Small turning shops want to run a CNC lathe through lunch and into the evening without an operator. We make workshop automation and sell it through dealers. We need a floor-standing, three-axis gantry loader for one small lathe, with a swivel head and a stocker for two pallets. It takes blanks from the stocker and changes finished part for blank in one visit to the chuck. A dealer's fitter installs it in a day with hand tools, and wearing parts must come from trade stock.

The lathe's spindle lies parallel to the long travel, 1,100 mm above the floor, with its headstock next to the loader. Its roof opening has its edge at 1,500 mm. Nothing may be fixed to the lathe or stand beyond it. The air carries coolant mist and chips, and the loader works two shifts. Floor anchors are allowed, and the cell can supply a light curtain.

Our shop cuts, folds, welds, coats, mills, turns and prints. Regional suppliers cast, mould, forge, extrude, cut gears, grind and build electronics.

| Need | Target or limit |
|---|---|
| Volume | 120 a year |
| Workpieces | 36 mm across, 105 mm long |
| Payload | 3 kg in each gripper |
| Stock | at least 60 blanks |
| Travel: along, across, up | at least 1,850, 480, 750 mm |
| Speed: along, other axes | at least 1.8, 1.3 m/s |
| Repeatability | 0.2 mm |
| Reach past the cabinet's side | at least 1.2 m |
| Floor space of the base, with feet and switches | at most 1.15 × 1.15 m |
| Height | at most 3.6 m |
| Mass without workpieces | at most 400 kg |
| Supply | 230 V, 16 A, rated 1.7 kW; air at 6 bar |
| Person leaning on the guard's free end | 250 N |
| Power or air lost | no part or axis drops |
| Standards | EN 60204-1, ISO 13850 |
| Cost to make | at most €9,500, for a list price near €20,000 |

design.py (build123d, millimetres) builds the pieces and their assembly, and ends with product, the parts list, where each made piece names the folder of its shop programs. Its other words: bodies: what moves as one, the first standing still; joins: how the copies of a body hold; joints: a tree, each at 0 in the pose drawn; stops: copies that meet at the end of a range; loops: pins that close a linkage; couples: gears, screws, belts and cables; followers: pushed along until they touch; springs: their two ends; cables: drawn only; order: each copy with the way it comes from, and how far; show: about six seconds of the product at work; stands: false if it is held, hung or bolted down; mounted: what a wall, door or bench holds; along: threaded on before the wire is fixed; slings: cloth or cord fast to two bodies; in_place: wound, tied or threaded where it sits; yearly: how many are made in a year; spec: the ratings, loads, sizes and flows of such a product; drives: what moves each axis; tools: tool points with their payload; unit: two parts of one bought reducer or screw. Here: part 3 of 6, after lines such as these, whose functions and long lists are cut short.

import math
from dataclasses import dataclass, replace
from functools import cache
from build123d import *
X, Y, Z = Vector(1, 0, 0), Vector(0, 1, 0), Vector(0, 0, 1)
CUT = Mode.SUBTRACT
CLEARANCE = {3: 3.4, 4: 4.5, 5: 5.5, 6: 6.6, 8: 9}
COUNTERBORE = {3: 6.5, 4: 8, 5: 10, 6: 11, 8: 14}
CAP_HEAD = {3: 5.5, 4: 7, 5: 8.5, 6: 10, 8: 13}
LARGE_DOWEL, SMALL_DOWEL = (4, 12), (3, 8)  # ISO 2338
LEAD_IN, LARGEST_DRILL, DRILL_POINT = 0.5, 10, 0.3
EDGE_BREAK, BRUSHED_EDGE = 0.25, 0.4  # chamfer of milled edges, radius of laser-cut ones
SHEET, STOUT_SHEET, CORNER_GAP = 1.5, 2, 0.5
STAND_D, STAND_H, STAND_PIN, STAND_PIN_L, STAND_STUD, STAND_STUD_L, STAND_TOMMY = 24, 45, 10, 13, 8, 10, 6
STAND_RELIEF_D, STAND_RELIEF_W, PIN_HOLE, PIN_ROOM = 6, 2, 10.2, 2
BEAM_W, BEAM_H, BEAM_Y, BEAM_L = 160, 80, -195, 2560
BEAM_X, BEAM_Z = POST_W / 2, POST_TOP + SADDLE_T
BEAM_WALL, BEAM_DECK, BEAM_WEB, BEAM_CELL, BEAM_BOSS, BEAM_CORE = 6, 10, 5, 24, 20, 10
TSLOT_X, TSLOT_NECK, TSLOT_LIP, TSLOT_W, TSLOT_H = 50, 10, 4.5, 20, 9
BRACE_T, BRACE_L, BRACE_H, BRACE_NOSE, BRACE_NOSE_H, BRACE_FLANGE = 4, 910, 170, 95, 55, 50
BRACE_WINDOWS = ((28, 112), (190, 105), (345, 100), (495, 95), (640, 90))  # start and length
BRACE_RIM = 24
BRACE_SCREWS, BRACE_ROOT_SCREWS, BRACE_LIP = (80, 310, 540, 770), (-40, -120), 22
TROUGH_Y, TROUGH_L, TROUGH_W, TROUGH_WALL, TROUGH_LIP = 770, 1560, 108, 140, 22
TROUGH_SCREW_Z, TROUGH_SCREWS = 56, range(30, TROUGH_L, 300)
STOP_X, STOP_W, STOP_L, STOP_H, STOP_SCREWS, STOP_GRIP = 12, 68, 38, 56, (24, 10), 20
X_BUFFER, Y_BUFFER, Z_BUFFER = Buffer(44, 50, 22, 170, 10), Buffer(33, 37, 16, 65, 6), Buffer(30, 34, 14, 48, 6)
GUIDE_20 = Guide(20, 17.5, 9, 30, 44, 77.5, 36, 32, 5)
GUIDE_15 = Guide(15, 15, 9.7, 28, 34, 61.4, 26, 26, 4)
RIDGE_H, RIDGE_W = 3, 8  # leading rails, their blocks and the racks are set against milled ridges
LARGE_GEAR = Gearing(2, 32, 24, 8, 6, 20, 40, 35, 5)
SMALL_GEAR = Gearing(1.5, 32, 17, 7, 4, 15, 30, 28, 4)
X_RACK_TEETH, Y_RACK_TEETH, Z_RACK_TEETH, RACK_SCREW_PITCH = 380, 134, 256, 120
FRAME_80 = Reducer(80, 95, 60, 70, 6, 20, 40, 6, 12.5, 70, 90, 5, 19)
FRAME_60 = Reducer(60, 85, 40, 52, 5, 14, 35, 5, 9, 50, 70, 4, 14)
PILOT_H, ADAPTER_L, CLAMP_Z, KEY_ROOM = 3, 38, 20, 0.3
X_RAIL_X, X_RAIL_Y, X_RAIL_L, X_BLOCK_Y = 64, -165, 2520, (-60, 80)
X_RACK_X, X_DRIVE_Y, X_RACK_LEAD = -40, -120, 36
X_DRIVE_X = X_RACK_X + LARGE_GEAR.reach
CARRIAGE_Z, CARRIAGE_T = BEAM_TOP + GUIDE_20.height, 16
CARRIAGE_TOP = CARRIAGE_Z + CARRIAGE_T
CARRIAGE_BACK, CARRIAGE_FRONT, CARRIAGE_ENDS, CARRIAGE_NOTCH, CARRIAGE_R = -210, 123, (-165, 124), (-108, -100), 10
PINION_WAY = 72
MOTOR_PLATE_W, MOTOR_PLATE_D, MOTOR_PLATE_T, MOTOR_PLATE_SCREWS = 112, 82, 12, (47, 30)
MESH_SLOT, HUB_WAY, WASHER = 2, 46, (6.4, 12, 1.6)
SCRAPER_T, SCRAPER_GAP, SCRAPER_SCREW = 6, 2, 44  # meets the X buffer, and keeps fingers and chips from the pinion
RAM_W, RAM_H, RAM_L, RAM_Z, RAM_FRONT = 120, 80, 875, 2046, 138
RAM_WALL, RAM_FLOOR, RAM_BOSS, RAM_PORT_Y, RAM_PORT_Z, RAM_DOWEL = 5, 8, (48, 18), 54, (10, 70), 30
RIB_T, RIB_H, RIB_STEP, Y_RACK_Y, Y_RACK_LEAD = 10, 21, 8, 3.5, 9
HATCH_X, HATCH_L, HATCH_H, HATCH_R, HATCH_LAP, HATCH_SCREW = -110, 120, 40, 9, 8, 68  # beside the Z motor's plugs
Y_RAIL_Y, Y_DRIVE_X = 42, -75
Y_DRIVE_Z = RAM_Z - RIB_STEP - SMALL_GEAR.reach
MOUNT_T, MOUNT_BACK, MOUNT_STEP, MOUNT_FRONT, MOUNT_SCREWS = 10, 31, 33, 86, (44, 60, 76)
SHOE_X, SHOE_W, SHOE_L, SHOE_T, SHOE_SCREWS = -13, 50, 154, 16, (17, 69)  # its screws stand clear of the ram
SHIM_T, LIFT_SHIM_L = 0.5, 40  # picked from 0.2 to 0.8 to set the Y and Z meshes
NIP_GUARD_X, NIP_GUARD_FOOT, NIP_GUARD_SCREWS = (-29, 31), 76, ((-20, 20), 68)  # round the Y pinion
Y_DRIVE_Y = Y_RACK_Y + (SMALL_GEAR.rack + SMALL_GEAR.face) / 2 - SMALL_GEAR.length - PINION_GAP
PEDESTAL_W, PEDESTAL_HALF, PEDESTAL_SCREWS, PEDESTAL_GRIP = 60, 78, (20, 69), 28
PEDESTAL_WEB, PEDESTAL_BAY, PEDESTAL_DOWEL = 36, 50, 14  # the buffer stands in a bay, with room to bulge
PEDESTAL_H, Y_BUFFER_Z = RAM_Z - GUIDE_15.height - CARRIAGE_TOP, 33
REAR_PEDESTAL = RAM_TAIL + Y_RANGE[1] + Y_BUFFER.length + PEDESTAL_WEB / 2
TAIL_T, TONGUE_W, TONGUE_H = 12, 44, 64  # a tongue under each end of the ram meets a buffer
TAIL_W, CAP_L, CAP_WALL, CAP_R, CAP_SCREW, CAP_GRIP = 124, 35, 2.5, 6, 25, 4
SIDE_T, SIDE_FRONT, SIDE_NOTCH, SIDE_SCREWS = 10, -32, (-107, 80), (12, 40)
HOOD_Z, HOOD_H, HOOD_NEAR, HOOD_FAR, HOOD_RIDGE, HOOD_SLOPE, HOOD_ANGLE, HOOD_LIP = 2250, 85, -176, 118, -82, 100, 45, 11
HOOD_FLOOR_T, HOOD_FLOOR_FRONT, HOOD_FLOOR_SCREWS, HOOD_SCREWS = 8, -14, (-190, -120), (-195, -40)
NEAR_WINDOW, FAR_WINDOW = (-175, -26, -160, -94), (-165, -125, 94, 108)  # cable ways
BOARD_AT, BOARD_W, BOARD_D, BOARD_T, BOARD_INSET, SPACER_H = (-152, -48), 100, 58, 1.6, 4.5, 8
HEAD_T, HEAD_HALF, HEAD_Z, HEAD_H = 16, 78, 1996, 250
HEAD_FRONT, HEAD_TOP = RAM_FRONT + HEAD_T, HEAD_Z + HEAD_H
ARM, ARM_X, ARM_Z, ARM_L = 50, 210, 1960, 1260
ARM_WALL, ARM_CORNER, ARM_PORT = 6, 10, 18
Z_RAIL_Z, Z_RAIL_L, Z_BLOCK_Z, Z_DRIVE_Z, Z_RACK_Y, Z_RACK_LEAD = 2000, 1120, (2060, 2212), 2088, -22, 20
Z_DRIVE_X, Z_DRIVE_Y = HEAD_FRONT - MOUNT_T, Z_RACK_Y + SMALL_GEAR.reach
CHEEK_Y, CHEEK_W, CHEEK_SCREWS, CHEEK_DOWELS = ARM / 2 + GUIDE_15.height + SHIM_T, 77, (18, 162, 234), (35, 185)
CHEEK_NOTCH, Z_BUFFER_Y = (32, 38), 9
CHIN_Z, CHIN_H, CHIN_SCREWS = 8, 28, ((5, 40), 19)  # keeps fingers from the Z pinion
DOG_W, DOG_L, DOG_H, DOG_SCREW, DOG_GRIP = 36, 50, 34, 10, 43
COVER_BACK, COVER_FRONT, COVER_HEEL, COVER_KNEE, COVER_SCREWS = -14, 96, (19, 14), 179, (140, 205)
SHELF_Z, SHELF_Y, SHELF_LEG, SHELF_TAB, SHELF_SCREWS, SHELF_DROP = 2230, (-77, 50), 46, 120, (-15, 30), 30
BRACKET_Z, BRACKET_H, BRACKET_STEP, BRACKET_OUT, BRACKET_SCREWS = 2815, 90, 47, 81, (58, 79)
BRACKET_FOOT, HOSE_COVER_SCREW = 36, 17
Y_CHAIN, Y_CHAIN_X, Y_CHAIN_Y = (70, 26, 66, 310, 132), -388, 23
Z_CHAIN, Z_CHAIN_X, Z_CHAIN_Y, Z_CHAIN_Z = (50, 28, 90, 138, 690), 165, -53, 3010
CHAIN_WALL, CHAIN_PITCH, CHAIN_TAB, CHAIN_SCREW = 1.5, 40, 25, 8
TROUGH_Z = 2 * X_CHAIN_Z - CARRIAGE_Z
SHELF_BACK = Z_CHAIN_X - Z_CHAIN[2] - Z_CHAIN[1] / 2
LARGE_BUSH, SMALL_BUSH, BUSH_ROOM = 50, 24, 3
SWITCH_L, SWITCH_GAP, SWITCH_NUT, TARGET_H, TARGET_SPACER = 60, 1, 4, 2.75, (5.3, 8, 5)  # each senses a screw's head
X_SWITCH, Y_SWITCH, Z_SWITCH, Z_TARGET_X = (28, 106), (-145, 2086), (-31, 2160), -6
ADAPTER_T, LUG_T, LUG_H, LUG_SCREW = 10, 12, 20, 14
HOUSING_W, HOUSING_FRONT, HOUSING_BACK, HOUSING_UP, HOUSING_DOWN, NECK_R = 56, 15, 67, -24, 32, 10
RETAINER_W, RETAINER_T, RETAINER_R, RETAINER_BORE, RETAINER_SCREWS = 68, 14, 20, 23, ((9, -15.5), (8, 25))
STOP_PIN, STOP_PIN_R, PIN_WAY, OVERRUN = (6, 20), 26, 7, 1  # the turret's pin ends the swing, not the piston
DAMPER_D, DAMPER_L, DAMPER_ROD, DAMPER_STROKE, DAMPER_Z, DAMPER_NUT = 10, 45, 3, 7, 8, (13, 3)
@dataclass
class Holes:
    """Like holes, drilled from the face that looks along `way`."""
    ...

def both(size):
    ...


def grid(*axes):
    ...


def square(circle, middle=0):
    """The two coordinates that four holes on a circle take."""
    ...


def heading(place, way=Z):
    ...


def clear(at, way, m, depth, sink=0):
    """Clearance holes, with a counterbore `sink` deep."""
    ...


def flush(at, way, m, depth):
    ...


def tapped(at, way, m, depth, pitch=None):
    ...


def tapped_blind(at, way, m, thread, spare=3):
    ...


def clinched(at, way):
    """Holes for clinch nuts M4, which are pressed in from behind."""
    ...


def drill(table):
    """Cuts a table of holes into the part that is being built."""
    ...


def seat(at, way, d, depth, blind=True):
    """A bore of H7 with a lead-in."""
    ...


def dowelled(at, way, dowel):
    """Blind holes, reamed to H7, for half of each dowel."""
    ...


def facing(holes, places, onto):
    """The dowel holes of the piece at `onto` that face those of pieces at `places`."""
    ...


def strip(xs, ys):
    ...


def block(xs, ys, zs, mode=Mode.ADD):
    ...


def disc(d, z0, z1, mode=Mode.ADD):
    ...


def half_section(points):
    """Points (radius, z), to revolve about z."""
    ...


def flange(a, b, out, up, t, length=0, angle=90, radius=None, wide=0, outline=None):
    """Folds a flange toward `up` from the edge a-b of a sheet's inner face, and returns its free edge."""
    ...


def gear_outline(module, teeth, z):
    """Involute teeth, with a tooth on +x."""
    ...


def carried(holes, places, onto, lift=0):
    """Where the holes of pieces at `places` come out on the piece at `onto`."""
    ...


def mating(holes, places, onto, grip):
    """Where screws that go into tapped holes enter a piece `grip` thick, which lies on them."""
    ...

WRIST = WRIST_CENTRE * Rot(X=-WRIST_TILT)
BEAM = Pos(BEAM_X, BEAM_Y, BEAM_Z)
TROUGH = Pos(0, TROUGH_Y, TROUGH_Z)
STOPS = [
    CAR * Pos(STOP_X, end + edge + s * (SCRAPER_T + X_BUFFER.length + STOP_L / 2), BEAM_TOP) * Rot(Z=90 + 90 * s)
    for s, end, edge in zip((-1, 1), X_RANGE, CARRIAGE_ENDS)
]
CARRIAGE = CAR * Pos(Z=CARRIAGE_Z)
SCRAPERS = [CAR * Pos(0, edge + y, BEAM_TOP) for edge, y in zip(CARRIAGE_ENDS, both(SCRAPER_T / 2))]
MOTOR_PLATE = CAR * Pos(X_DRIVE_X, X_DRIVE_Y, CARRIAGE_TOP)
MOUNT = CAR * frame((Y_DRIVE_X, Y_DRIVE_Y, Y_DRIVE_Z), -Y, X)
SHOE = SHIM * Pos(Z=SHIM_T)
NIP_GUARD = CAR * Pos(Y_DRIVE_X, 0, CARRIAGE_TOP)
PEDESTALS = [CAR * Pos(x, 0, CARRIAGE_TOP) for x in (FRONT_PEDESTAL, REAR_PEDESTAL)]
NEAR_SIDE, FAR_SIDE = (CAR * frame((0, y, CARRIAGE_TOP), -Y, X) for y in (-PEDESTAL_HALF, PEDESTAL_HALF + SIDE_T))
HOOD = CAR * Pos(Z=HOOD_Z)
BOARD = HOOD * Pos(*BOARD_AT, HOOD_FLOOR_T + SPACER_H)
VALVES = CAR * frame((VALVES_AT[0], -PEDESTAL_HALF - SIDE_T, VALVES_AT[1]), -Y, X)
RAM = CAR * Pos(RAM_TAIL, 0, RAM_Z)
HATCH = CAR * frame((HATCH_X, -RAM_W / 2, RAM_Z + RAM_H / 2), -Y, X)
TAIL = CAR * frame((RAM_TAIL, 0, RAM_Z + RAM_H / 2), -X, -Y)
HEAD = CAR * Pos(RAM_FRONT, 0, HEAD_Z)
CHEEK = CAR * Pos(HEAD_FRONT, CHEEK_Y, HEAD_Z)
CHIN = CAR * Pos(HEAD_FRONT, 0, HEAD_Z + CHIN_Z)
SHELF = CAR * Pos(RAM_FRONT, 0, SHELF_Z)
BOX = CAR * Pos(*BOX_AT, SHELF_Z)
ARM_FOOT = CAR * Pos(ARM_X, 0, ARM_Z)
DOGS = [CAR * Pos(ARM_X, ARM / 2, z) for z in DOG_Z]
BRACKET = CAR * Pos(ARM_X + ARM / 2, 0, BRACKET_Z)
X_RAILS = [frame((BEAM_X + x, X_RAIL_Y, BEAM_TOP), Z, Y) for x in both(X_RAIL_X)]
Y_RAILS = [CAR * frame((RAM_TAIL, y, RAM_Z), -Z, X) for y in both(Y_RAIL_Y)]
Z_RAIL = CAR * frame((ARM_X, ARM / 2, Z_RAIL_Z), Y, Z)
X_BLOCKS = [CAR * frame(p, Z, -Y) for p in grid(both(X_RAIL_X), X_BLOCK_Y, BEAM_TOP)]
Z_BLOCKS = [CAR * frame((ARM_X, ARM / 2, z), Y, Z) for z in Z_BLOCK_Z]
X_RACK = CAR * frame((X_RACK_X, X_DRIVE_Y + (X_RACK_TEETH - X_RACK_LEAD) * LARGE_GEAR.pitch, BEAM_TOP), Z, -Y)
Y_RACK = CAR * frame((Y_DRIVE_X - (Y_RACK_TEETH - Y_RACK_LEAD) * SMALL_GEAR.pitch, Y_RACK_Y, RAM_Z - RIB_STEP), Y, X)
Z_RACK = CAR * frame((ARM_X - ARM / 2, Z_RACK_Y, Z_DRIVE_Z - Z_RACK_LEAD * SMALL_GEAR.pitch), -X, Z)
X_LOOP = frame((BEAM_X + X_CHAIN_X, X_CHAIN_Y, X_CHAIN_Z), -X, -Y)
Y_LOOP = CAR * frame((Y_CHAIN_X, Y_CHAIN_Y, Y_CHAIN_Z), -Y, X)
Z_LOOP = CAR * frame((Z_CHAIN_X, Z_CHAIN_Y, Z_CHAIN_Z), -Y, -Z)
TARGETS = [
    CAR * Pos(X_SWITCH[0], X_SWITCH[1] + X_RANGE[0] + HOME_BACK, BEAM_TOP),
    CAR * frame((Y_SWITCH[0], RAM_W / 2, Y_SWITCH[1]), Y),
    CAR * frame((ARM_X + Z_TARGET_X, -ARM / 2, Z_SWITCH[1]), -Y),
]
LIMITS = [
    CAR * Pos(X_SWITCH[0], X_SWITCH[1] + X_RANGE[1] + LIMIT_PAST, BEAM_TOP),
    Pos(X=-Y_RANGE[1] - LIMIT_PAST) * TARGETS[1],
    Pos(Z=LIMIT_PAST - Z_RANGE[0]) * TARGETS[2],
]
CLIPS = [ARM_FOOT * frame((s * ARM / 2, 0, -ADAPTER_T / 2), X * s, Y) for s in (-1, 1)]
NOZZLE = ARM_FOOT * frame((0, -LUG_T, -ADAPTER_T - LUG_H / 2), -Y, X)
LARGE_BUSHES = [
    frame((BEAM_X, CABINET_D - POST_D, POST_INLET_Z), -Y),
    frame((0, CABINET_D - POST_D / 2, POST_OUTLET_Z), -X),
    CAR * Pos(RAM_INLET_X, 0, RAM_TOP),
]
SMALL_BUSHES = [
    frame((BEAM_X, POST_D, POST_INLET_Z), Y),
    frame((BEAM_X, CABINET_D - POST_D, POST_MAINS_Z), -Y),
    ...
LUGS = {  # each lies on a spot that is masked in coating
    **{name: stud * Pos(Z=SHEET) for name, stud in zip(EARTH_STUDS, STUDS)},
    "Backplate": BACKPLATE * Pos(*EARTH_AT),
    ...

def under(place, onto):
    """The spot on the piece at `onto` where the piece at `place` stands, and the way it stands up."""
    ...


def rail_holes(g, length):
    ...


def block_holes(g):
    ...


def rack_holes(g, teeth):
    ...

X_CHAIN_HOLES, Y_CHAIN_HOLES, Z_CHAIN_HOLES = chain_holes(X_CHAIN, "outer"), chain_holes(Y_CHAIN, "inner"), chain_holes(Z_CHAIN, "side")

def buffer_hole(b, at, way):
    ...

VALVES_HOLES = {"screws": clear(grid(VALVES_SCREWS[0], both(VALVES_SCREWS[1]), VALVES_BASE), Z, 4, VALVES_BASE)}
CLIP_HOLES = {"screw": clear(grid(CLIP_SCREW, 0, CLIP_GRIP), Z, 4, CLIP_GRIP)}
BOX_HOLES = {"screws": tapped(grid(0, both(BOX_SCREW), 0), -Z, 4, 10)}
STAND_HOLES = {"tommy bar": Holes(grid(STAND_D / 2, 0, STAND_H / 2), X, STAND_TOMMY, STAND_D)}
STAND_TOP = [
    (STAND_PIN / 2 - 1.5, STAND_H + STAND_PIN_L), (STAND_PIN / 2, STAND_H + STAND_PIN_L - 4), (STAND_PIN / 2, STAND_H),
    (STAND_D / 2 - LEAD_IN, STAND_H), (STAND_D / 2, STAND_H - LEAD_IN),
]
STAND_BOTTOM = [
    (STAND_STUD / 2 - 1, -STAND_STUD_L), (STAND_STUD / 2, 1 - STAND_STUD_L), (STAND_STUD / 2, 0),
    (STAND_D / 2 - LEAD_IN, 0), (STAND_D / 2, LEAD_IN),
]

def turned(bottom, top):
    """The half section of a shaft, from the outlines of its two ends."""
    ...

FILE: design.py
def groove(d, outside, z0, z1):
    return half_section([(d / 2, z0), (outside / 2, z0), (outside / 2, z1), (d / 2, z1)])


@cache
def make_pallet_post():
    with BuildPart() as post:
        revolve(turned(STAND_BOTTOM, STAND_TOP), Axis.Z)
        revolve(groove(STAND_RELIEF_D, STAND_D, -STAND_RELIEF_W, 0), Axis.Z, mode=CUT)
        drill(STAND_HOLES)
    return post.part


# ---------------------------------------------------------------- beam

BRACE_LINE = TSLOT_X - BEAM_W / 2
TROUGH_HOLES = {
    "beam": clear(grid(-STOUT_SHEET, TROUGH_SCREWS, BEAM_Z + TROUGH_SCREW_Z - TROUGH_Z), -X, 6, STOUT_SHEET),
    "chain": clinched(carried(X_CHAIN_HOLES["second"], [X_LOOP], TROUGH), Z),
}
STOP_HOLES = {
    "beam": clear(grid(*map(both, STOP_SCREWS), STOP_H), Z, 8, STOP_H, STOP_H - STOP_GRIP),
    "buffer": buffer_hole(X_BUFFER, (0, STOP_L / 2, GUIDE_20.height + CARRIAGE_T / 2), Y),
}
BEAM_HOLES = {
    "rails": tapped(carried(rail_holes(GUIDE_20, X_RAIL_L), X_RAILS, BEAM), Z, GUIDE_20.screw, BEAM_DECK),
    "rack": tapped(carried(rack_holes(LARGE_GEAR, X_RACK_TEETH), [X_RACK], BEAM), Z, LARGE_GEAR.screw, BEAM_DECK),
    "stops": tapped(carried(STOP_HOLES["beam"], STOPS, BEAM), Z, 8, BEAM_DECK),
    "trough": tapped(carried(TROUGH_HOLES["beam"], [TROUGH], BEAM), -X, 6, BEAM_WALL),
    "home target": tapped(*under(TARGETS[0], BEAM), 5, BEAM_DECK),
    "limit target": tapped(*under(LIMITS[0], BEAM), 5, BEAM_DECK),
}


def beam_section(stock=0):
    """With `stock`, the section as it is extruded."""
    inner_h = BEAM_H - BEAM_WALL - BEAM_DECK
    with BuildSketch() as cells:
        with Locations((0, BEAM_WALL + inner_h / 2)):
            Rectangle(BEAM_W - 2 * BEAM_WALL, inner_h)
            with GridLocations(BEAM_CELL, 0, 3, 1):
                Rectangle(BEAM_WEB, BEAM_H, mode=CUT)
        with Locations(*grid(both(TSLOT_X), BEAM_H / 2, 0)):
            Rectangle(2 * (TSLOT_X - BEAM_CELL), BEAM_WEB, mode=CUT)
            Circle(BEAM_BOSS / 2, mode=CUT)
        with Locations(*grid(both(TSLOT_X), 0, 0)):
            Rectangle(TSLOT_W + 2 * BEAM_WEB, 2 * (TSLOT_LIP + TSLOT_H + BEAM_WEB), mode=CUT)
        fillet(cells.vertices(), 1.5)
    with BuildSketch(Plane.XZ) as section:
        RectangleRounded(BEAM_W, BEAM_H, 3, align=(Align.CENTER, Align.MIN))
        add(cells.sketch, mode=CUT)
        with Locations(*grid(both(TSLOT_X), BEAM_H / 2, 0)):
            Circle(BEAM_CORE / 2, mode=CUT)
        with Locations(*grid(both(TSLOT_X), TSLOT_LIP, 0)):
            Rectangle(TSLOT_NECK, 2 * TSLOT_LIP, mode=CUT)
            Rectangle(TSLOT_W, TSLOT_H, align=(Align.CENTER, Align.MIN), mode=CUT)
        strip(both(BEAM_W / 2 - 3), (BEAM_H - BEAM_WALL, BEAM_H + stock))  # seats of rails, rack and stops
        strip((GUIDE_20.rail_w / 2 - X_RAIL_X - stock, X_RACK_X + stock), (BEAM_H, BEAM_H + RIDGE_H))  # ridge between the rear rail and the rack
    return section.sketch


def make_beam():
    with BuildPart() as beam:
        extrude(beam_section(), BEAM_L, dir=Y)
        chamfer(beam.edges().filter_by(Axis.Y).group_by(Axis.Z)[-1], EDGE_BREAK)
        drill(BEAM_HOLES)
    return beam.part


def brace_holes(side):
    return {
        "beam": clear(grid(side * BRACE_LINE, BRACE_SCREWS, -BRACE_T), -Z, 8, BRACE_T),
        "post": clear(grid(side * BRACE_LINE, BRACE_T, BRACE_ROOT_SCREWS), Y, 8, BRACE_T),
    }


@cache
def make_front_brace():
    t = BRACE_T
    top, heel, toe = Vector(-t, 2 * t, -2 * t), Vector(-t, 2 * t, 2 * t - BRACE_H), Vector(-t, BRACE_L - BRACE_NOSE, 2 * t - BRACE_NOSE_H)
    slope = (toe - heel).normalized()
    down = slope.cross(X)
    lower_edge = lambda y: heel + slope * ((y - heel.Y) / slope.Y)
    with BuildPart() as brace:
        with BuildSketch(Plane.YZ):
            Polygon(*((p.Y, p.Z) for p in (top, heel, toe)), (BRACE_L, top.Z - t), (BRACE_L, top.Z), align=None)
        extrude(amount=-t)
        with BuildSketch(Plane.YZ) as windows:
            for y, length in BRACE_WINDOWS:
                Polygon((y, -BRACE_RIM), (y, lower_edge(y).Z + 2 * t), (y + length + BRACE_RIM, -BRACE_RIM), align=None)
            fillet(windows.vertices(), 7)
        extrude(amount=-t, mode=CUT)
        flange(top, (-t, BRACE_L, top.Z), Z, -X, t, BRACE_FLANGE - 2 * t)
        flange(top, heel, -Y, -X, t, BRACE_FLANGE - 2 * t)
        flange(heel + slope * 3 * t, toe, down, -X, t, BRACE_LIP - 2 * t)
        drill(brace_holes(1))
    return brace.part


def make_rear_brace():
    with BuildPart() as brace:
        mirror(make_front_brace(), Plane.YZ)
    return brace.part


def make_chain_trough():
    t = STOUT_SHEET
    with BuildPart() as trough:
        block((2 * t - TROUGH_W, -2 * t), (0, TROUGH_L), (-t, 0))
        for x, out, height in ((-2 * t, X, TROUGH_WALL), (2 * t - TROUGH_W, -X, TROUGH_LIP)):
            flange((x, 0, 0), (x, TROUGH_L, 0), out, Z, t, height - t)
        drill(TROUGH_HOLES)
    return trough.part


@cache
def make_stop_block():
    """At 15 kN on the buffer each front screw is pulled with 9 kN, under half of what its thread holds."""
    with BuildPart() as stop:
        with BuildSketch():
            RectangleRounded(STOP_W, STOP_L, 3)
        extrude(amount=STOP_H)
        drill(STOP_HOLES)
    return stop.part


# ---------------------------------------------------------------- carriage

MOTOR_PLATE_SLOTS = clear(grid(*map(both, MOTOR_PLATE_SCREWS), MOTOR_PLATE_T), Z, 6, MOTOR_PLATE_T)
MOTOR_PLATE_HOLES = {
    "hub way": Holes(grid(0, 0, MOTOR_PLATE_T), Z, HUB_WAY, MOTOR_PLATE_T),
    "pilot": seat(grid(0, 0, MOTOR_PLATE_T), Z, FRAME_80.pilot, PILOT_H + 0.5),
    "reducer": flush(grid(square(FRAME_80.circle), square(FRAME_80.circle), 0), -Z, FRAME_80.screw, MOTOR_PLATE_T),
}


def make_motor_plate():
    with BuildPart() as plate:
        with BuildSketch():
            RectangleRounded(MOTOR_PLATE_W, MOTOR_PLATE_D, 6)
            with Locations(*grid(*map(both, MOTOR_PLATE_SCREWS), 0)):  # slots set the mesh
                SlotCenterToCenter(MESH_SLOT, MOTOR_PLATE_SLOTS.d, mode=CUT)
        extrude(amount=MOTOR_PLATE_T)
        drill(MOTOR_PLATE_HOLES)
    return plate.part


MOUNT_FOOT, MOUNT_TOP = CARRIAGE_TOP + SHIM_T + SHOE_T - Y_DRIVE_Z, FRAME_60.size / 2
MOUNT_HOLES = {
    "pilot": seat(grid(0, 0, 0), Z, FRAME_60.pilot, MOUNT_T, blind=False),
    "reducer": clear(grid(square(FRAME_60.circle), square(FRAME_60.circle), -MOUNT_T), -Z, FRAME_60.screw, MOUNT_T),
    "foot": tapped_blind(grid(MOUNT_SCREWS, MOUNT_FOOT, -MOUNT_T / 2), -Y, 5, 11),
}


def make_drive_mount():
    with BuildPart() as mount:
        with BuildSketch() as outline:
            Polygon(
                (-MOUNT_BACK, -MOUNT_TOP), (MOUNT_STEP, -MOUNT_TOP), (MOUNT_STEP, MOUNT_FOOT), (MOUNT_FRONT, MOUNT_FOOT),
                (MOUNT_FRONT, MOUNT_TOP / 3), (MOUNT_BACK, MOUNT_TOP), (-MOUNT_BACK, MOUNT_TOP), align=None,
            )
            fillet(outline.vertices(), 3)
        extrude(amount=-MOUNT_T)
        drill(MOUNT_HOLES)
    return mount.part


SHOE_HOLES = {
    "carriage": clear(grid(*map(both, SHOE_SCREWS), SHOE_T), Z, 6, SHOE_T),
    "mount": flush(mating(MOUNT_HOLES["foot"], [MOUNT], SHOE, SHOE_T), -Z, 5, SHOE_T),
}


def make_drive_shoe():
    with BuildPart() as shoe:
        with BuildSketch():
            RectangleRounded(SHOE_W, SHOE_L, 3)
        extrude(amount=SHOE_T)
        drill(SHOE_HOLES)
    return shoe.part


def make_mesh_shim():
    """With the shoe's four screws out, it is drawn from under it toward the far side."""
    with BuildPart() as shim:
        with BuildSketch():
            RectangleRounded(SHOE_W, SHOE_L, 3)
            with Locations((0, SHOE_L / 2)):  # tab to pull it by
                RectangleRounded(SHOE_W / 2, SHOE_W / 2, 3)
        extrude(amount=SHIM_T)
        drill({"screws": clear(grid(*map(both, SHOE_SCREWS), SHIM_T), Z, 6, SHIM_T)})
    return shim.part


NIP_GUARD_HOLES = {"carriage": clear(grid(*NIP_GUARD_SCREWS, STOUT_SHEET), Z, 4, STOUT_SHEET)}


def make_nip_guard():
    t, (back, front) = STOUT_SHEET, NIP_GUARD_X
    y, top = Y_RACK_Y + SMALL_GEAR.rack + SCRAPER_GAP, RAM_Z - RIB_STEP - SCRAPER_GAP - CARRIAGE_TOP
    with BuildPart() as guard:
        block((back, front), (y, y + t), (2 * t, top))
        flange((back, y + t, 2 * t), (front, y + t, 2 * t), -Z, Y, t, NIP_GUARD_FOOT - y - 2 * t)
        flange((front, y, 3 * t), (front, y, top - SMALL_GEAR.rack), X, -Y, t, y - t - SCRAPER_GAP - Y_DRIVE_Y - MOUNT_T)
        drill(NIP_GUARD_HOLES)
    return guard.part


SCRAPER_HOLES = [clear(grid(both(SCRAPER_SCREW), s * SCRAPER_T / 2, GUIDE_20.height + CARRIAGE_T / 2), Y * s, 4, SCRAPER_T) for s in (-1, 1)]


@cache
def make_scraper():
    teeth, rail = X_RACK_X + LARGE_GEAR.rack + SCRAPER_GAP, X_RAIL_X - GUIDE_20.rail_w / 2 - SCRAPER_GAP
    low, step, top = TARGET_H + SCRAPER_GAP, LARGE_GEAR.rack + SCRAPER_GAP, STOP_H
    with BuildPart() as scraper:
        with BuildSketch(Plane.XZ) as outline:
            Polygon((teeth, low), (rail, low), (rail, top), (-rail, top), (-rail, step), (teeth, step), align=None)
            fillet(outline.vertices(), 2)
        extrude(amount=SCRAPER_T / 2, both=True)
        drill({"screws": SCRAPER_HOLES[0]})
    return scraper.part


PEDESTAL_HOLES = {
    "carriage": clear(grid(*map(both, PEDESTAL_SCREWS), PEDESTAL_H), Z, 6, PEDESTAL_H, PEDESTAL_H - PEDESTAL_GRIP),
    "blocks": clear(grid(both(GUIDE_15.along / 2), [y + v for y in both(Y_RAIL_Y) for v in both(GUIDE_15.across / 2)], 0), -Z, 4, PEDESTAL_H, PEDESTAL_H - 25.5),
    "front buffer": buffer_hole(Y_BUFFER, (PEDESTAL_WEB / 2, 0, Y_BUFFER_Z), X),
    "rear buffer": buffer_hole(Y_BUFFER, (-PEDESTAL_WEB / 2, 0, Y_BUFFER_Z), -X),
    "near side": tapped_blind(grid(0, -PEDESTAL_HALF, SIDE_SCREWS), -Y, 6, 12),
    "far side": tapped_blind(grid(0, PEDESTAL_HALF, SIDE_SCREWS), Y, 6, 12),
    "dowels": dowelled(grid(0, both(PEDESTAL_DOWEL), 0), -Z, LARGE_DOWEL),
}
PEDESTAL_RIDGE = [GUIDE_15.width / 2 - Y_RAIL_Y + v for v in (0, RIDGE_W)]


@cache
def make_pedestal():
    with BuildPart() as pedestal:
        with BuildSketch():
            RectangleRounded(PEDESTAL_W, 2 * PEDESTAL_HALF, 2)
            with Locations(*grid(both((PEDESTAL_WEB + PEDESTAL_W) / 2), 0, 0)):
                RectangleRounded(PEDESTAL_W, PEDESTAL_BAY, 11, mode=CUT)
        extrude(amount=PEDESTAL_H + RIDGE_H)
        for ys in zip(both(PEDESTAL_HALF), PEDESTAL_RIDGE):  # seats of the blocks
            block(both(PEDESTAL_W), ys, (PEDESTAL_H, PEDESTAL_H + RIDGE_H), CUT)
        drill(PEDESTAL_HOLES)
    return pedestal.part


CARRIAGE_HOLES = {
    "pinion way": Holes(grid(X_DRIVE_X, X_DRIVE_Y, CARRIAGE_T), Z, PINION_WAY, CARRIAGE_T),
    "blocks": flush(mating(block_holes(GUIDE_20), X_BLOCKS, CARRIAGE, CARRIAGE_T), Z, GUIDE_20.screw, CARRIAGE_T),
    "pedestals": tapped(carried(PEDESTAL_HOLES["carriage"], PEDESTALS, CARRIAGE), Z, 6, CARRIAGE_T),
    "pedestal dowels": facing(PEDESTAL_HOLES["dowels"], PEDESTALS, CARRIAGE),
    "motor plate": tapped(carried(MOTOR_PLATE_SLOTS, [MOTOR_PLATE], CARRIAGE), Z, 6, CARRIAGE_T),
    "home switch": tapped(grid(*X_SWITCH, CARRIAGE_T), Z, 8, CARRIAGE_T, pitch=1),
    "drive shoe": tapped(carried(SHOE_HOLES["carriage"], [SHOE], CARRIAGE, -SHIM_T), Z, 6, CARRIAGE_T),
    "chain": tapped_blind(carried(X_CHAIN_HOLES["first"], [X_LOOP], CARRIAGE), -Z, 4, 8),
    "earth": tapped_blind(*under(LUGS["Carriage plate"], CARRIAGE), 4, 9),
    "nip guard": tapped_blind(carried(NIP_GUARD_HOLES["carriage"], [NIP_GUARD], CARRIAGE), Z, 4, 8),
    **{f"{end} scraper": tapped_blind(carried(h, [p], CARRIAGE), h.way, 4, 12) for end, h, p in zip(("near", "far"), SCRAPER_HOLES, SCRAPERS)},
}


def make_carriage_plate():
    (x, y), (near, far) = CARRIAGE_NOTCH, CARRIAGE_ENDS
    with BuildPart() as plate:
        with BuildSketch() as plan:
            Polygon((CARRIAGE_BACK, y), (x, y), (x, near), (CARRIAGE_FRONT, near), (CARRIAGE_FRONT, far), (CARRIAGE_BACK, far), align=None)
            fillet(plan.vertices(), CARRIAGE_R)
        extrude(amount=CARRIAGE_T)
        drill(CARRIAGE_HOLES)
    return plate.part


SIDE_H = HOOD_Z - CARRIAGE_TOP
SIDE_HOLES = {
    "pedestal": clear(grid(REAR_PEDESTAL, SIDE_SCREWS, SIDE_T), Z, 6, SIDE_T),
    "hood floor": tapped_blind(grid(HOOD_FLOOR_SCREWS, SIDE_H, SIDE_T / 2), Y, 5, 10),
}
NEAR_SIDE_HOLES = {**SIDE_HOLES, "valves": tapped(carried(VALVES_HOLES["screws"], [VALVES], NEAR_SIDE), Z, 4, SIDE_T)}
FAR_SIDE_HOLES = {**SIDE_HOLES, "home switch": tapped(grid(Y_SWITCH[0], Y_SWITCH[1] - CARRIAGE_TOP, SIDE_T), Z, 8, SIDE_T, pitch=1)}


def make_side_plate(holes):
    x, z = SIDE_NOTCH
    with BuildPart() as plate:
        with BuildSketch() as outline:
            Polygon((CARRIAGE_BACK + 2, 0), (x, 0), (x, z), (SIDE_FRONT, z), (SIDE_FRONT, SIDE_H), (CARRIAGE_BACK + 2, SIDE_H), align=None)
            fillet(outline.vertices(), 5)
        extrude(amount=SIDE_T)
        drill(holes)
    return plate.part


def make_near_side_plate():
    return make_side_plate(NEAR_SIDE_HOLES)


def make_far_side_plate():
    return make_side_plate(FAR_SIDE_HOLES)


BOARD_HOLES = {"screws": Holes(grid(both(BOARD_W / 2 - BOARD_INSET), both(BOARD_D / 2 - BOARD_INSET), BOARD_T), Z, 3.2, BOARD_T)}
BOARD_SOCKETS = {"trunk": (-20, -22), "valves": (22, -22), "head": (26, 22), "x home": (-33, 22), "y home": (-20, 22)}


def make_interface_board():
    with BuildPart() as board:
        with BuildSketch():
            Rectangle(BOARD_W, BOARD_D)
        extrude(amount=BOARD_T)
        drill(BOARD_HOLES)
    return board.part


HOOD_HOLES = {side: clear(grid(HOOD_SCREWS, y, HOOD_FLOOR_T / 2), way, 4, SHEET) for side, y, way in (("near", HOOD_NEAR, -Y), ("far", HOOD_FAR, Y))}
HOOD_FLOOR_HOLES = {
    "side plates": clear(grid(HOOD_FLOOR_SCREWS, both(PEDESTAL_HALF + SIDE_T / 2), HOOD_FLOOR_T), Z, 5, HOOD_FLOOR_T),
    "board": tapped(carried(BOARD_HOLES["screws"], [BOARD], HOOD, -SPACER_H), Z, 3, HOOD_FLOOR_T),
    "chain": tapped(carried(Y_CHAIN_HOLES["first"], [Y_LOOP], HOOD), Z, 4, HOOD_FLOOR_T),
    **{side: tapped_blind(carried(h, [HOOD], HOOD), h.way, 4, 10) for side, h in HOOD_HOLES.items()},
}

CHAIN_WAY = [Y_CHAIN_Y + v for v in both(Y_CHAIN[0] / 2 + 3)]


def make_hood_floor():
    back, near, far, slot = CARRIAGE_BACK + 2, HOOD_NEAR + SHEET, HOOD_FAR - SHEET, Y_CHAIN_X + Y_CHAIN[3] - CHAIN_TAB
    with BuildPart() as floor:
        with BuildSketch() as plan:
            Polygon((back, near), (HOOD_FLOOR_FRONT, near), (HOOD_FLOOR_FRONT, far), (back, far), align=None)
            for x0, x1, y0, y1 in (NEAR_WINDOW, FAR_WINDOW, (back, slot, *CHAIN_WAY)):
                with Locations((x0, y0)):
                    Rectangle(x1 - x0, y1 - y0, align=Align.MIN, mode=CUT)
            fillet(plan.vertices(), 4)
        extrude(amount=HOOD_FLOOR_T)
        drill(HOOD_FLOOR_HOLES)
    return floor.part


def make_hood():
    t, turn, skirt = SHEET, math.radians(HOOD_ANGLE), 4
    back, near, far, z, drop = CARRIAGE_BACK + 2 * t, HOOD_NEAR + 2 * t, HOOD_FAR - 2 * t, HOOD_H - t, HOOD_H - 2 * t + skirt
    ridge, run, fall = HOOD_RIDGE - back, HOOD_SLOPE * math.cos(turn), HOOD_SLOPE * math.sin(turn)
    with BuildPart() as hood:
        block((back, HOOD_RIDGE), (near, far), (z, HOOD_H))
        slope = flange((HOOD_RIDGE, near, z), (HOOD_RIDGE, far, z), X, -Z, t, HOOD_SLOPE, HOOD_ANGLE, wide=t - CORNER_GAP)
        flange(*slope, t, HOOD_LIP + skirt, 90 - HOOD_ANGLE, wide=t - CORNER_GAP)
        flange((back, near, z), (back, far, z), -X, -Z, t, drop, wide=t - CORNER_GAP)
        for y, out in ((near, -Y), (far, Y)):
            side = [(-t, 0), (ridge + 2 * t, 0), (ridge + 2 * t + run, fall), (ridge + 2 * t + run, drop), (-t, drop)]
            flange((back, y, z), (HOOD_RIDGE, y, z), out, -Z, t, outline=side)
        block((CARRIAGE_BACK, back), CHAIN_WAY, (-skirt, HOOD_FLOOR_T + Y_CHAIN[1] + 5), CUT)
        drill(HOOD_HOLES)
    return hood.part


def set_screw_hole(g, r):
    return tapped(grid(g.hub / 2, 0, (g.length - g.face) / 2), X, g.set_screw, g.hub / 2 - r.key_top - KEY_ROOM)


def pinion_bore(g, r):
    return seat(grid(0, 0, 0), -Z, r.shaft, g.length, blind=False)


@cache
def make_pinion(g, r):
    with BuildPart() as pinion:
        disc(g.hub, 0, g.length - g.face)
        chamfer(pinion.edges().sort_by(Axis.Z)[0], LEAD_IN)
        extrude(gear_outline(g.module, g.teeth, g.length - g.face), g.face, dir=Z)
        drill({"bore": pinion_bore(g, r)})
        block((0, r.key_top + KEY_ROOM), both(r.key / 2), (0, g.length), CUT)  # keyway to DIN 6885
        drill({"set screw": set_screw_hole(g, r)})
    return pinion.part


def make_large_pinion():
    return make_pinion(LARGE_GEAR, FRAME_80)


def make_small_pinion():
    return make_pinion(SMALL_GEAR, FRAME_60)


# ---------------------------------------------------------------- ram and head

HATCH_HOLES = {"ram": clear(grid(both(HATCH_SCREW), 0, SHEET), Z, 4, SHEET)}
RAM_HOLES = {
    "rails": tapped(carried(rail_holes(GUIDE_15, RAM_L), Y_RAILS, RAM), -Z, GUIDE_15.screw, RAM_FLOOR),
    "rack": tapped(carried(rack_holes(SMALL_GEAR, Y_RACK_TEETH), [Y_RACK], RAM), Y, SMALL_GEAR.screw, RIB_T),
    "tail": tapped_blind(grid(0, both(RAM_PORT_Y), RAM_PORT_Z), -X, 6, 17),
    "head": tapped_blind(grid(RAM_L, both(RAM_PORT_Y), RAM_PORT_Z), X, 6, 17),
    "dowels": dowelled(grid(RAM_L, both(RAM_DOWEL), RAM_FLOOR / 2), X, LARGE_DOWEL),
    "chain": tapped(carried(Y_CHAIN_HOLES["second"], [Y_LOOP], RAM), Z, 4, RAM_WALL),
    "cables": Holes(*under(LARGE_BUSHES[2], RAM), LARGE_BUSH, RAM_WALL),
    "hatch": tapped(carried(HATCH_HOLES["ram"], [HATCH], RAM), -Y, 4, RAM_WALL),
    "home target": tapped(*under(TARGETS[1], RAM), 5, RAM_WALL),
    "limit target": tapped(*under(LIMITS[1], RAM), 5, RAM_WALL),
    "earth": tapped(*under(LUGS["Ram"], RAM), 4, RAM_WALL),
}


def ram_section(stock=0):
    """With `stock`, the section as it is extruded."""
    (boss_y, boss_z), flank = RAM_BOSS, GUIDE_15.rail_w / 2 - Y_RAIL_Y
    with BuildSketch() as room:
        with Locations((0, RAM_FLOOR)):
            Rectangle(2 * boss_y, RAM_H - RAM_FLOOR - RAM_WALL, align=(Align.CENTER, Align.MIN))
        with Locations((0, RAM_H / 2)):
            Rectangle(RAM_W - 2 * RAM_WALL, RAM_H - 2 * boss_z)
        fillet(room.vertices(), 1.5)
    with BuildSketch(Plane.YZ) as section:
        RectangleRounded(RAM_W, RAM_H, 4, align=(Align.CENTER, Align.MIN))
        add(room.sketch, mode=CUT)
        strip((Y_RACK_Y - RIB_T, Y_RACK_Y + stock), (-RIB_H, 0))  # rib and shoulder for the rack
        strip((Y_RACK_Y, Y_RACK_Y + SMALL_GEAR.rack), (-RIB_STEP - stock, 0))
        for y in both(Y_RAIL_Y):  # seats of the rails
            strip([y + v for v in both(GUIDE_15.rail_w / 2 + stock)], (-stock, RAM_WALL))
        strip((flank - stock, flank + RIDGE_W), (-RIDGE_H, 0))
    return section.sketch


def hatch_opening():
    with BuildSketch(Plane(RAM.inverse() * HATCH)) as opening:
        RectangleRounded(HATCH_L, HATCH_H, HATCH_R)
    return opening.sketch


def make_ram():
    with BuildPart() as ram:
        extrude(ram_section(), RAM_L, dir=X)
        extrude(hatch_opening(), RAM_WALL, dir=Y, mode=CUT)
        drill(RAM_HOLES)
    return ram.part


def make_hatch():
    with BuildPart() as hatch:
        with BuildSketch():
            RectangleRounded(2 * (HATCH_SCREW + HATCH_LAP), HATCH_H + 2 * HATCH_LAP, 5)
        extrude(amount=SHEET)
        drill(HATCH_HOLES)
    return hatch.part


TAIL_HOLES = {
    "ram": clear(mating(RAM_HOLES["tail"], [RAM], TAIL, TAIL_T), Z, 6, TAIL_T),
    "cap": tapped(grid(both(CAP_SCREW), 0, TAIL_T), Z, 5, TAIL_T),
}


def make_tail_plate():
    half = [(TONGUE_W / 2, -RAM_H / 2 - TONGUE_H), (TAIL_W / 2, -RAM_H / 2), (TAIL_W / 2, RAM_H / 2)]
    with BuildPart() as plate:
        with BuildSketch() as outline:
            Polygon(*half, *((-x, y) for x, y in reversed(half)), align=None)
            fillet(outline.vertices(), 5)
        extrude(amount=TAIL_T)
        drill(TAIL_HOLES)
    return plate.part


CAP_HOLES = {"screws": clear(grid(both(CAP_SCREW), 0, CAP_L), Z, 5, CAP_L, CAP_L - CAP_GRIP)}


def make_tail_cap():
    with BuildPart() as cap:
        with BuildSketch():
            RectangleRounded(TAIL_W, RAM_H, CAP_R)
        extrude(amount=CAP_L)
        fillet(cap.edges().group_by(Axis.Z)[-1], CAP_R - 1)
        with BuildSketch():
            RectangleRounded(TAIL_W - 2 * CAP_WALL, RAM_H - 2 * CAP_WALL, CAP_R - CAP_WALL)
            with Locations(*grid(both(CAP_SCREW), 0, 0)):  # screw bosses
                Circle(COUNTERBORE[5] / 2 + CAP_WALL, mode=CUT)
        extrude(amount=CAP_L - CAP_WALL, mode=CUT)
        fillet(cap.edges(Select.LAST).group_by(Axis.Z)[-1], CAP_R - 1 - CAP_WALL)
        drill(CAP_HOLES)
    return cap.part


CHEEK_HOLES = {
    "blocks": flush(mating(block_holes(GUIDE_15), Z_BLOCKS, CHEEK, SHIM_T + HEAD_T), Y, GUIDE_15.screw, HEAD_T),
    "head plate": tapped_blind(grid(0, HEAD_T / 2, CHEEK_SCREWS), -X, 6, 16),
    "dowels": dowelled(grid(0, HEAD_T / 2, CHEEK_DOWELS), -X, LARGE_DOWEL),
    "lower buffer": buffer_hole(Z_BUFFER, (ARM_X - HEAD_FRONT, Z_BUFFER_Y, CHEEK_NOTCH[1]), -Z),
    "upper buffer": buffer_hole(Z_BUFFER, (ARM_X - HEAD_FRONT, Z_BUFFER_Y, HEAD_H), Z),
}


def make_cheek():
    x, z = CHEEK_NOTCH
    with BuildPart() as cheek:
        with BuildSketch(Plane.XZ) as outline:
            Polygon((0, 0), (x, 0), (x, z), (CHEEK_W, z), (CHEEK_W, HEAD_H), (0, HEAD_H), align=None)
            fillet(outline.vertices(), 7)
        extrude(amount=-HEAD_T)
        drill(CHEEK_HOLES)
    return cheek.part


@cache
def make_lift_shim():
    g = GUIDE_15
    with BuildPart() as shim:
        with BuildSketch():
            RectangleRounded(LIFT_SHIM_L, LIFT_SHIM_L, 2)
            with Locations(*grid(both(g.along / 2), -g.across / 2, 0)):  # open slots: it slides in behind the eased block
                SlotCenterToCenter(2 * g.across, CLEARANCE[g.screw], rotation=90, mode=CUT)
        extrude(amount=SHIM_T)
    return shim.part


SHELF_HOLES = {
    "head plate": clear(grid(-STOUT_SHEET, SHELF_SCREWS, -SHELF_DROP), -X, 5, STOUT_SHEET),
    "box": clear(mating(BOX_HOLES["screws"], [BOX], SHELF, STOUT_SHEET), -Z, 4, STOUT_SHEET),
    "chain": clinched(carried(Z_CHAIN_HOLES["second"], [Z_LOOP], SHELF), X),
}


def make_chain_shelf():
    t, (near, far) = STOUT_SHEET, SHELF_Y
    back = SHELF_BACK - RAM_FRONT + t
    with BuildPart() as shelf:
        block((back, -2 * t), SHELF_Y, (-t, 0))
        flange((-2 * t, near, -t), (-2 * t, far, -t), X, -Z, t, SHELF_LEG - 2 * t)
        flange((back, near, 0), (back, Z_CHAIN_Y + Z_CHAIN[0] / 2, 0), -X, Z, t, SHELF_TAB - t)
        with BuildSketch():  # way for the hoses
            with Locations((back - t + Z_CHAIN[1] / 2 + 1, Z_CHAIN_Y)):
                RectangleRounded(13, 26, 2)
        extrude(amount=-t, mode=CUT)
        drill(SHELF_HOLES)
    return shelf.part


CHIN_HOLES = {"head plate": clear(grid(STOUT_SHEET, *CHIN_SCREWS), X, 4, STOUT_SHEET)}


def make_chin_guard():
    t, near, far = STOUT_SHEET, Z_RACK_Y + SMALL_GEAR.rack + SCRAPER_GAP, CHEEK_Y - SCRAPER_GAP
    with BuildPart() as guard:
        block((0, t), (near, far), (2 * t, CHIN_H))
        flange((t, near, 2 * t), (t, far, 2 * t), -Z, X, t, ARM_X - ARM / 2 - HEAD_FRONT - SCRAPER_GAP - 2 * t)
        drill(CHIN_HOLES)
    return guard.part


COVER_HOLES = {s: clear(grid(HEAD_T / 2, s * (HEAD_HALF + SHEET), COVER_SCREWS), Y * s, 4, SHEET) for s in (-1, 1)}
Z_DRIVE_HEIGHT = Z_DRIVE_Z - HEAD_Z
HEAD_HOLES = {
    "recess": Holes(grid(0, Z_DRIVE_Y, Z_DRIVE_HEIGHT), -X, FRAME_60.size + 1, HEAD_T - MOUNT_T, blind=True),
    "pilot": seat(grid(HEAD_T - MOUNT_T, Z_DRIVE_Y, Z_DRIVE_HEIGHT), -X, FRAME_60.pilot, MOUNT_T, blind=False),
    "reducer": clear(grid(HEAD_T, square(FRAME_60.circle, Z_DRIVE_Y), square(FRAME_60.circle, Z_DRIVE_HEIGHT)), X, FRAME_60.screw, MOUNT_T),
    "ram": flush(mating(RAM_HOLES["head"], [RAM], HEAD, HEAD_T), X, 6, HEAD_T),
    "cheek": clear(mating(CHEEK_HOLES["head plate"], [CHEEK], HEAD, HEAD_T), -X, 6, HEAD_T),
    "ram dowels": facing(RAM_HOLES["dowels"], [RAM], HEAD),
    "cheek dowels": facing(CHEEK_HOLES["dowels"], [CHEEK], HEAD),
    "shelf": tapped_blind(carried(SHELF_HOLES["head plate"], [SHELF], HEAD), -X, 5, 10),
    "home switch": tapped(grid(0, Z_SWITCH[0], Z_SWITCH[1] - HEAD_Z), -X, 8, HEAD_T, pitch=1),
    "chin guard": tapped_blind(carried(CHIN_HOLES["head plate"], [CHIN], HEAD), X, 4, 8),
    "near cover": tapped_blind(carried(COVER_HOLES[-1], [HEAD], HEAD), -Y, 4, 10),
    "far cover": tapped_blind(carried(COVER_HOLES[1], [HEAD], HEAD), Y, 4, 10),
}


def make_head_plate():
    with BuildPart() as plate:
        with BuildSketch(Plane.YZ) as outline:
            strip(both(HEAD_HALF), (0, HEAD_H))
            strip(both(TONGUE_W / 2), (RAM_Z - TONGUE_H - HEAD_Z, 0))
            fillet(outline.vertices(), 5.5)
        extrude(amount=HEAD_T)
        drill(HEAD_HOLES)
    return plate.part


def head_cover(roof_end):
    """A side wall, with its front and its top folded in toward the arm."""
    t, y = SHEET, -HEAD_HALF
    top, front, reach = HEAD_H - t, COVER_FRONT - 2 * t, HEAD_HALF - t - ARM / 2 - 3
    with BuildPart() as cover:
        with BuildSketch(Plane.XZ.offset(HEAD_HALF)):
            Polygon(COVER_HEEL, (front, COVER_HEEL[1]), (front, top), (COVER_BACK, top), (COVER_BACK, COVER_KNEE), align=None)
        extrude(amount=t)
        flange((COVER_BACK, y, top), (roof_end, y, top), Z, Y, t, reach)
        flange((front, y, COVER_HEEL[1]), (front, y, top), X, Y, t, reach)
        drill({"screws": COVER_HOLES[-1]})
    return cover.part


def make_near_head_cover():
    x = ARM_X + Z_TARGET_X - RAM_FRONT
    with BuildPart() as cover:
        add(head_cover(COVER_FRONT - 2 * SHEET))
        with BuildSketch(Plane.XY.offset(HEAD_H)):  # lets the limit target pass
            SlotCenterPoint((x, -ARM / 2), (x, Z_SWITCH[0]), 2 * CAP_HEAD[5])
        extrude(amount=SHEET, mode=CUT)
    return cover.part


def make_far_head_cover():
    x = ARM_X - RAM_FRONT
    with BuildPart() as cover:
        mirror(head_cover(x - Z_BUFFER.d / 2 - 2), Plane.XZ)
        with BuildSketch(Plane.XZ.offset(-HEAD_HALF)):  # both buffers have room to bulge
            with Locations((x, 0)):
                RectangleRounded(Z_BUFFER.d, 2 * CHEEK_NOTCH[1], 4)
        extrude(amount=-SHEET, mode=CUT)
    return cover.part


# ---------------------------------------------------------------- arm and swivel head

DOG_HOLES = {"arm": clear(grid(both(DOG_SCREW), DOG_L, both(DOG_SCREW)), Y, 6, DOG_L, DOG_L - DOG_GRIP)}


@cache
def make_dog():
    """At 6.2 kN on the buffer each of the nearer screws is pulled with 4 kN, a third of what its thread holds."""
    with BuildPart() as dog:
        with BuildSketch():
            RectangleRounded(DOG_W, DOG_L, 1, align=(Align.CENTER, Align.MIN))
        extrude(amount=DOG_H / 2, both=True)
        drill(DOG_HOLES)
    return dog.part


BRACKET_INNER, BRACKET_OUTER = Z_CHAIN_Y + Z_CHAIN[0] / 2, Z_CHAIN_Y - Z_CHAIN[0] / 2 - 2
HOSE_COVER_HOLES = {"bracket": clear(grid(BRACKET_OUT - HOSE_COVER_SCREW, BRACKET_INNER + 2 * STOUT_SHEET, BRACKET_SCREWS), Y, 4, STOUT_SHEET)}
BRACKET_HOLES = {
    "arm": clear(grid(STOUT_SHEET, 0, BRACKET_SCREWS), X, 5, STOUT_SHEET),
    "chain": clinched(carried(Z_CHAIN_HOLES["first"], [Z_LOOP], BRACKET), -Y),
    "cover": clinched(carried(HOSE_COVER_HOLES["bracket"], [BRACKET], BRACKET), Y),
}


def make_chain_bracket():
    t = STOUT_SHEET
    y = BRACKET_INNER + t
    with BuildPart() as bracket:
        block((2 * t, BRACKET_OUT - 3 * t), (BRACKET_INNER, y), (BRACKET_STEP, BRACKET_H))
        flange((2 * t, y, BRACKET_STEP), (2 * t, y, BRACKET_H), -X, Y, t, BRACKET_FOOT)
        drill(BRACKET_HOLES)
    return bracket.part


def make_hose_cover():
    t = STOUT_SHEET
    x, y0, y1 = BRACKET_OUT - t, BRACKET_OUTER + t, BRACKET_INNER
    with BuildPart() as cover:
        block((x, BRACKET_OUT), (y0, y1), (0, BRACKET_H))
        flange((x, y0, 0), (x, y0, BRACKET_H), -Y, -X, t, x - 2 * t)
        flange((x, y1, BRACKET_STEP), (x, y1, BRACKET_H), Y, -X, t, HOSE_COVER_SCREW + 2 * t)
        drill(HOSE_COVER_HOLES)
    return cover.part


ADAPTER_HOLES = {
    "arm": flush(grid(both(ARM_PORT), both(ARM_PORT), -ADAPTER_T), -Z, 5, ADAPTER_T),
    "housing": flush(grid(both(LUG_SCREW), -LUG_T, -ADAPTER_T - LUG_H / 2), -Y, 5, LUG_T),
    "arm dowels": dowelled(grid(0, both((ARM - ARM_WALL) / 2), 0), Z, SMALL_DOWEL),
    "housing dowels": dowelled(grid(both(LUG_SCREW / 2), 0, -ADAPTER_T - LUG_H / 2), Y, SMALL_DOWEL),
    "nozzle": tapped_blind(*under(NOZZLE, ARM_FOOT), 5, 6),
    **{name: tapped_blind(carried(CLIP_HOLES["screw"], [p], ARM_FOOT), heading(p), 4, 8) for name, p in zip(("rear clip", "front clip"), CLIPS)},
}
ARM_HOLES = {
    "rail": tapped(carried(rail_holes(GUIDE_15, Z_RAIL_L), [Z_RAIL], ARM_FOOT), Y, GUIDE_15.screw, ARM_WALL),
    "rack": tapped_blind(carried(rack_holes(SMALL_GEAR, Z_RACK_TEETH), [Z_RACK], ARM_FOOT), -X, SMALL_GEAR.screw, 8.5),
    "dogs": tapped(carried(DOG_HOLES["arm"], DOGS, ARM_FOOT), Y, 6, ARM_CORNER),
    "bracket": tapped(carried(BRACKET_HOLES["arm"], [BRACKET], ARM_FOOT), X, 5, ARM_WALL),
    "adapter": tapped_blind(carried(ADAPTER_HOLES["arm"], [ARM_FOOT], ARM_FOOT), -Z, 5, 13),
    "adapter dowels": facing(ADAPTER_HOLES["arm dowels"], [ARM_FOOT], ARM_FOOT),
    "hoses in": Holes(*under(SMALL_BUSHES[2], ARM_FOOT), SMALL_BUSH, 2 * ARM_WALL),
    "rear outlet": Holes(*under(SMALL_BUSHES[3], ARM_FOOT), SMALL_BUSH, 2 * ARM_WALL),
    "front outlet": Holes(*under(SMALL_BUSHES[10], ARM_FOOT), SMALL_BUSH, 2 * ARM_WALL),
    "home target": tapped(*under(TARGETS[2], ARM_FOOT), 5, ARM_WALL),
    "limit target": tapped(*under(LIMITS[2], ARM_FOOT), 5, ARM_WALL),
}


ARM_RIDGE = (-GUIDE_15.rail_w / 2 - RIDGE_W, -GUIDE_15.rail_w / 2)
ARM_RIDGE_ENDS = (Z_RAIL_Z - ARM_Z, Z_RAIL_Z - ARM_Z + Z_RAIL_L)


def arm_section(stock=0):
    """With `stock`, the section as it is extruded."""
    face, inside = ARM / 2, ARM / 2 - ARM_WALL
    with BuildSketch() as room:
        Rectangle(ARM - 2 * ARM_WALL, ARM - 2 * ARM_WALL)
        chamfer(room.vertices(), ARM_CORNER - 0.5)
    with BuildSketch() as section:
        RectangleRounded(ARM, ARM, 1.5)
        add(room.sketch, mode=CUT)
        strip(both(DOG_W / 2), (inside, face + stock))  # seat and ridge of the rail
        strip((ARM_RIDGE[0], ARM_RIDGE[1] + stock), (face, face + RIDGE_H))
        strip((-face - stock, -inside), (Z_RACK_Y, Z_RACK_Y + SMALL_GEAR.rack + stock))  # seat and ridge of the rack
        strip((-face - RIDGE_H, -inside), (-face, Z_RACK_Y + stock))
    return section.sketch


def make_arm():
    with BuildPart() as arm:
        extrude(arm_section(), ARM_L, dir=Z)
        for zs in zip((0, ARM_L), ARM_RIDGE_ENDS):  # seats of the dogs
            block(ARM_RIDGE, (ARM / 2, ARM), zs, CUT)
        drill(ARM_HOLES)
    return arm.part


def make_wrist_adapter():
    with BuildPart() as adapter:
        with BuildSketch():
            RectangleRounded(ARM, ARM, 1.5)
        extrude(amount=-ADAPTER_T)
        block(both(ARM / 2), (-LUG_T, 0), (-ADAPTER_T - LUG_H, -ADAPTER_T))
        drill(ADAPTER_HOLES)
    return adapter.part


RETAINER_Z = HOUSING_FRONT - RETAINER_T
RETAINER_HOLES = {
    "shaft": Holes(grid(0, 0, 0), -Z, RETAINER_BORE, RETAINER_T),
    "screws": flush([p for x, y in RETAINER_SCREWS for p in grid(both(x), y, 0)], -Z, 3, RETAINER_T),
    "dampers": Holes(
        grid(both(STOP_PIN_R), HOUSING_DOWN, DAMPER_Z - RETAINER_Z), Y, DAMPER_D, HOUSING_DOWN + 2,
        blind=True, pitch=1, thread=HOUSING_DOWN, sink_d=DAMPER_D + 0.5, sink=14,
    ),
}
RETAINER = WRIST * Pos(Z=RETAINER_Z)
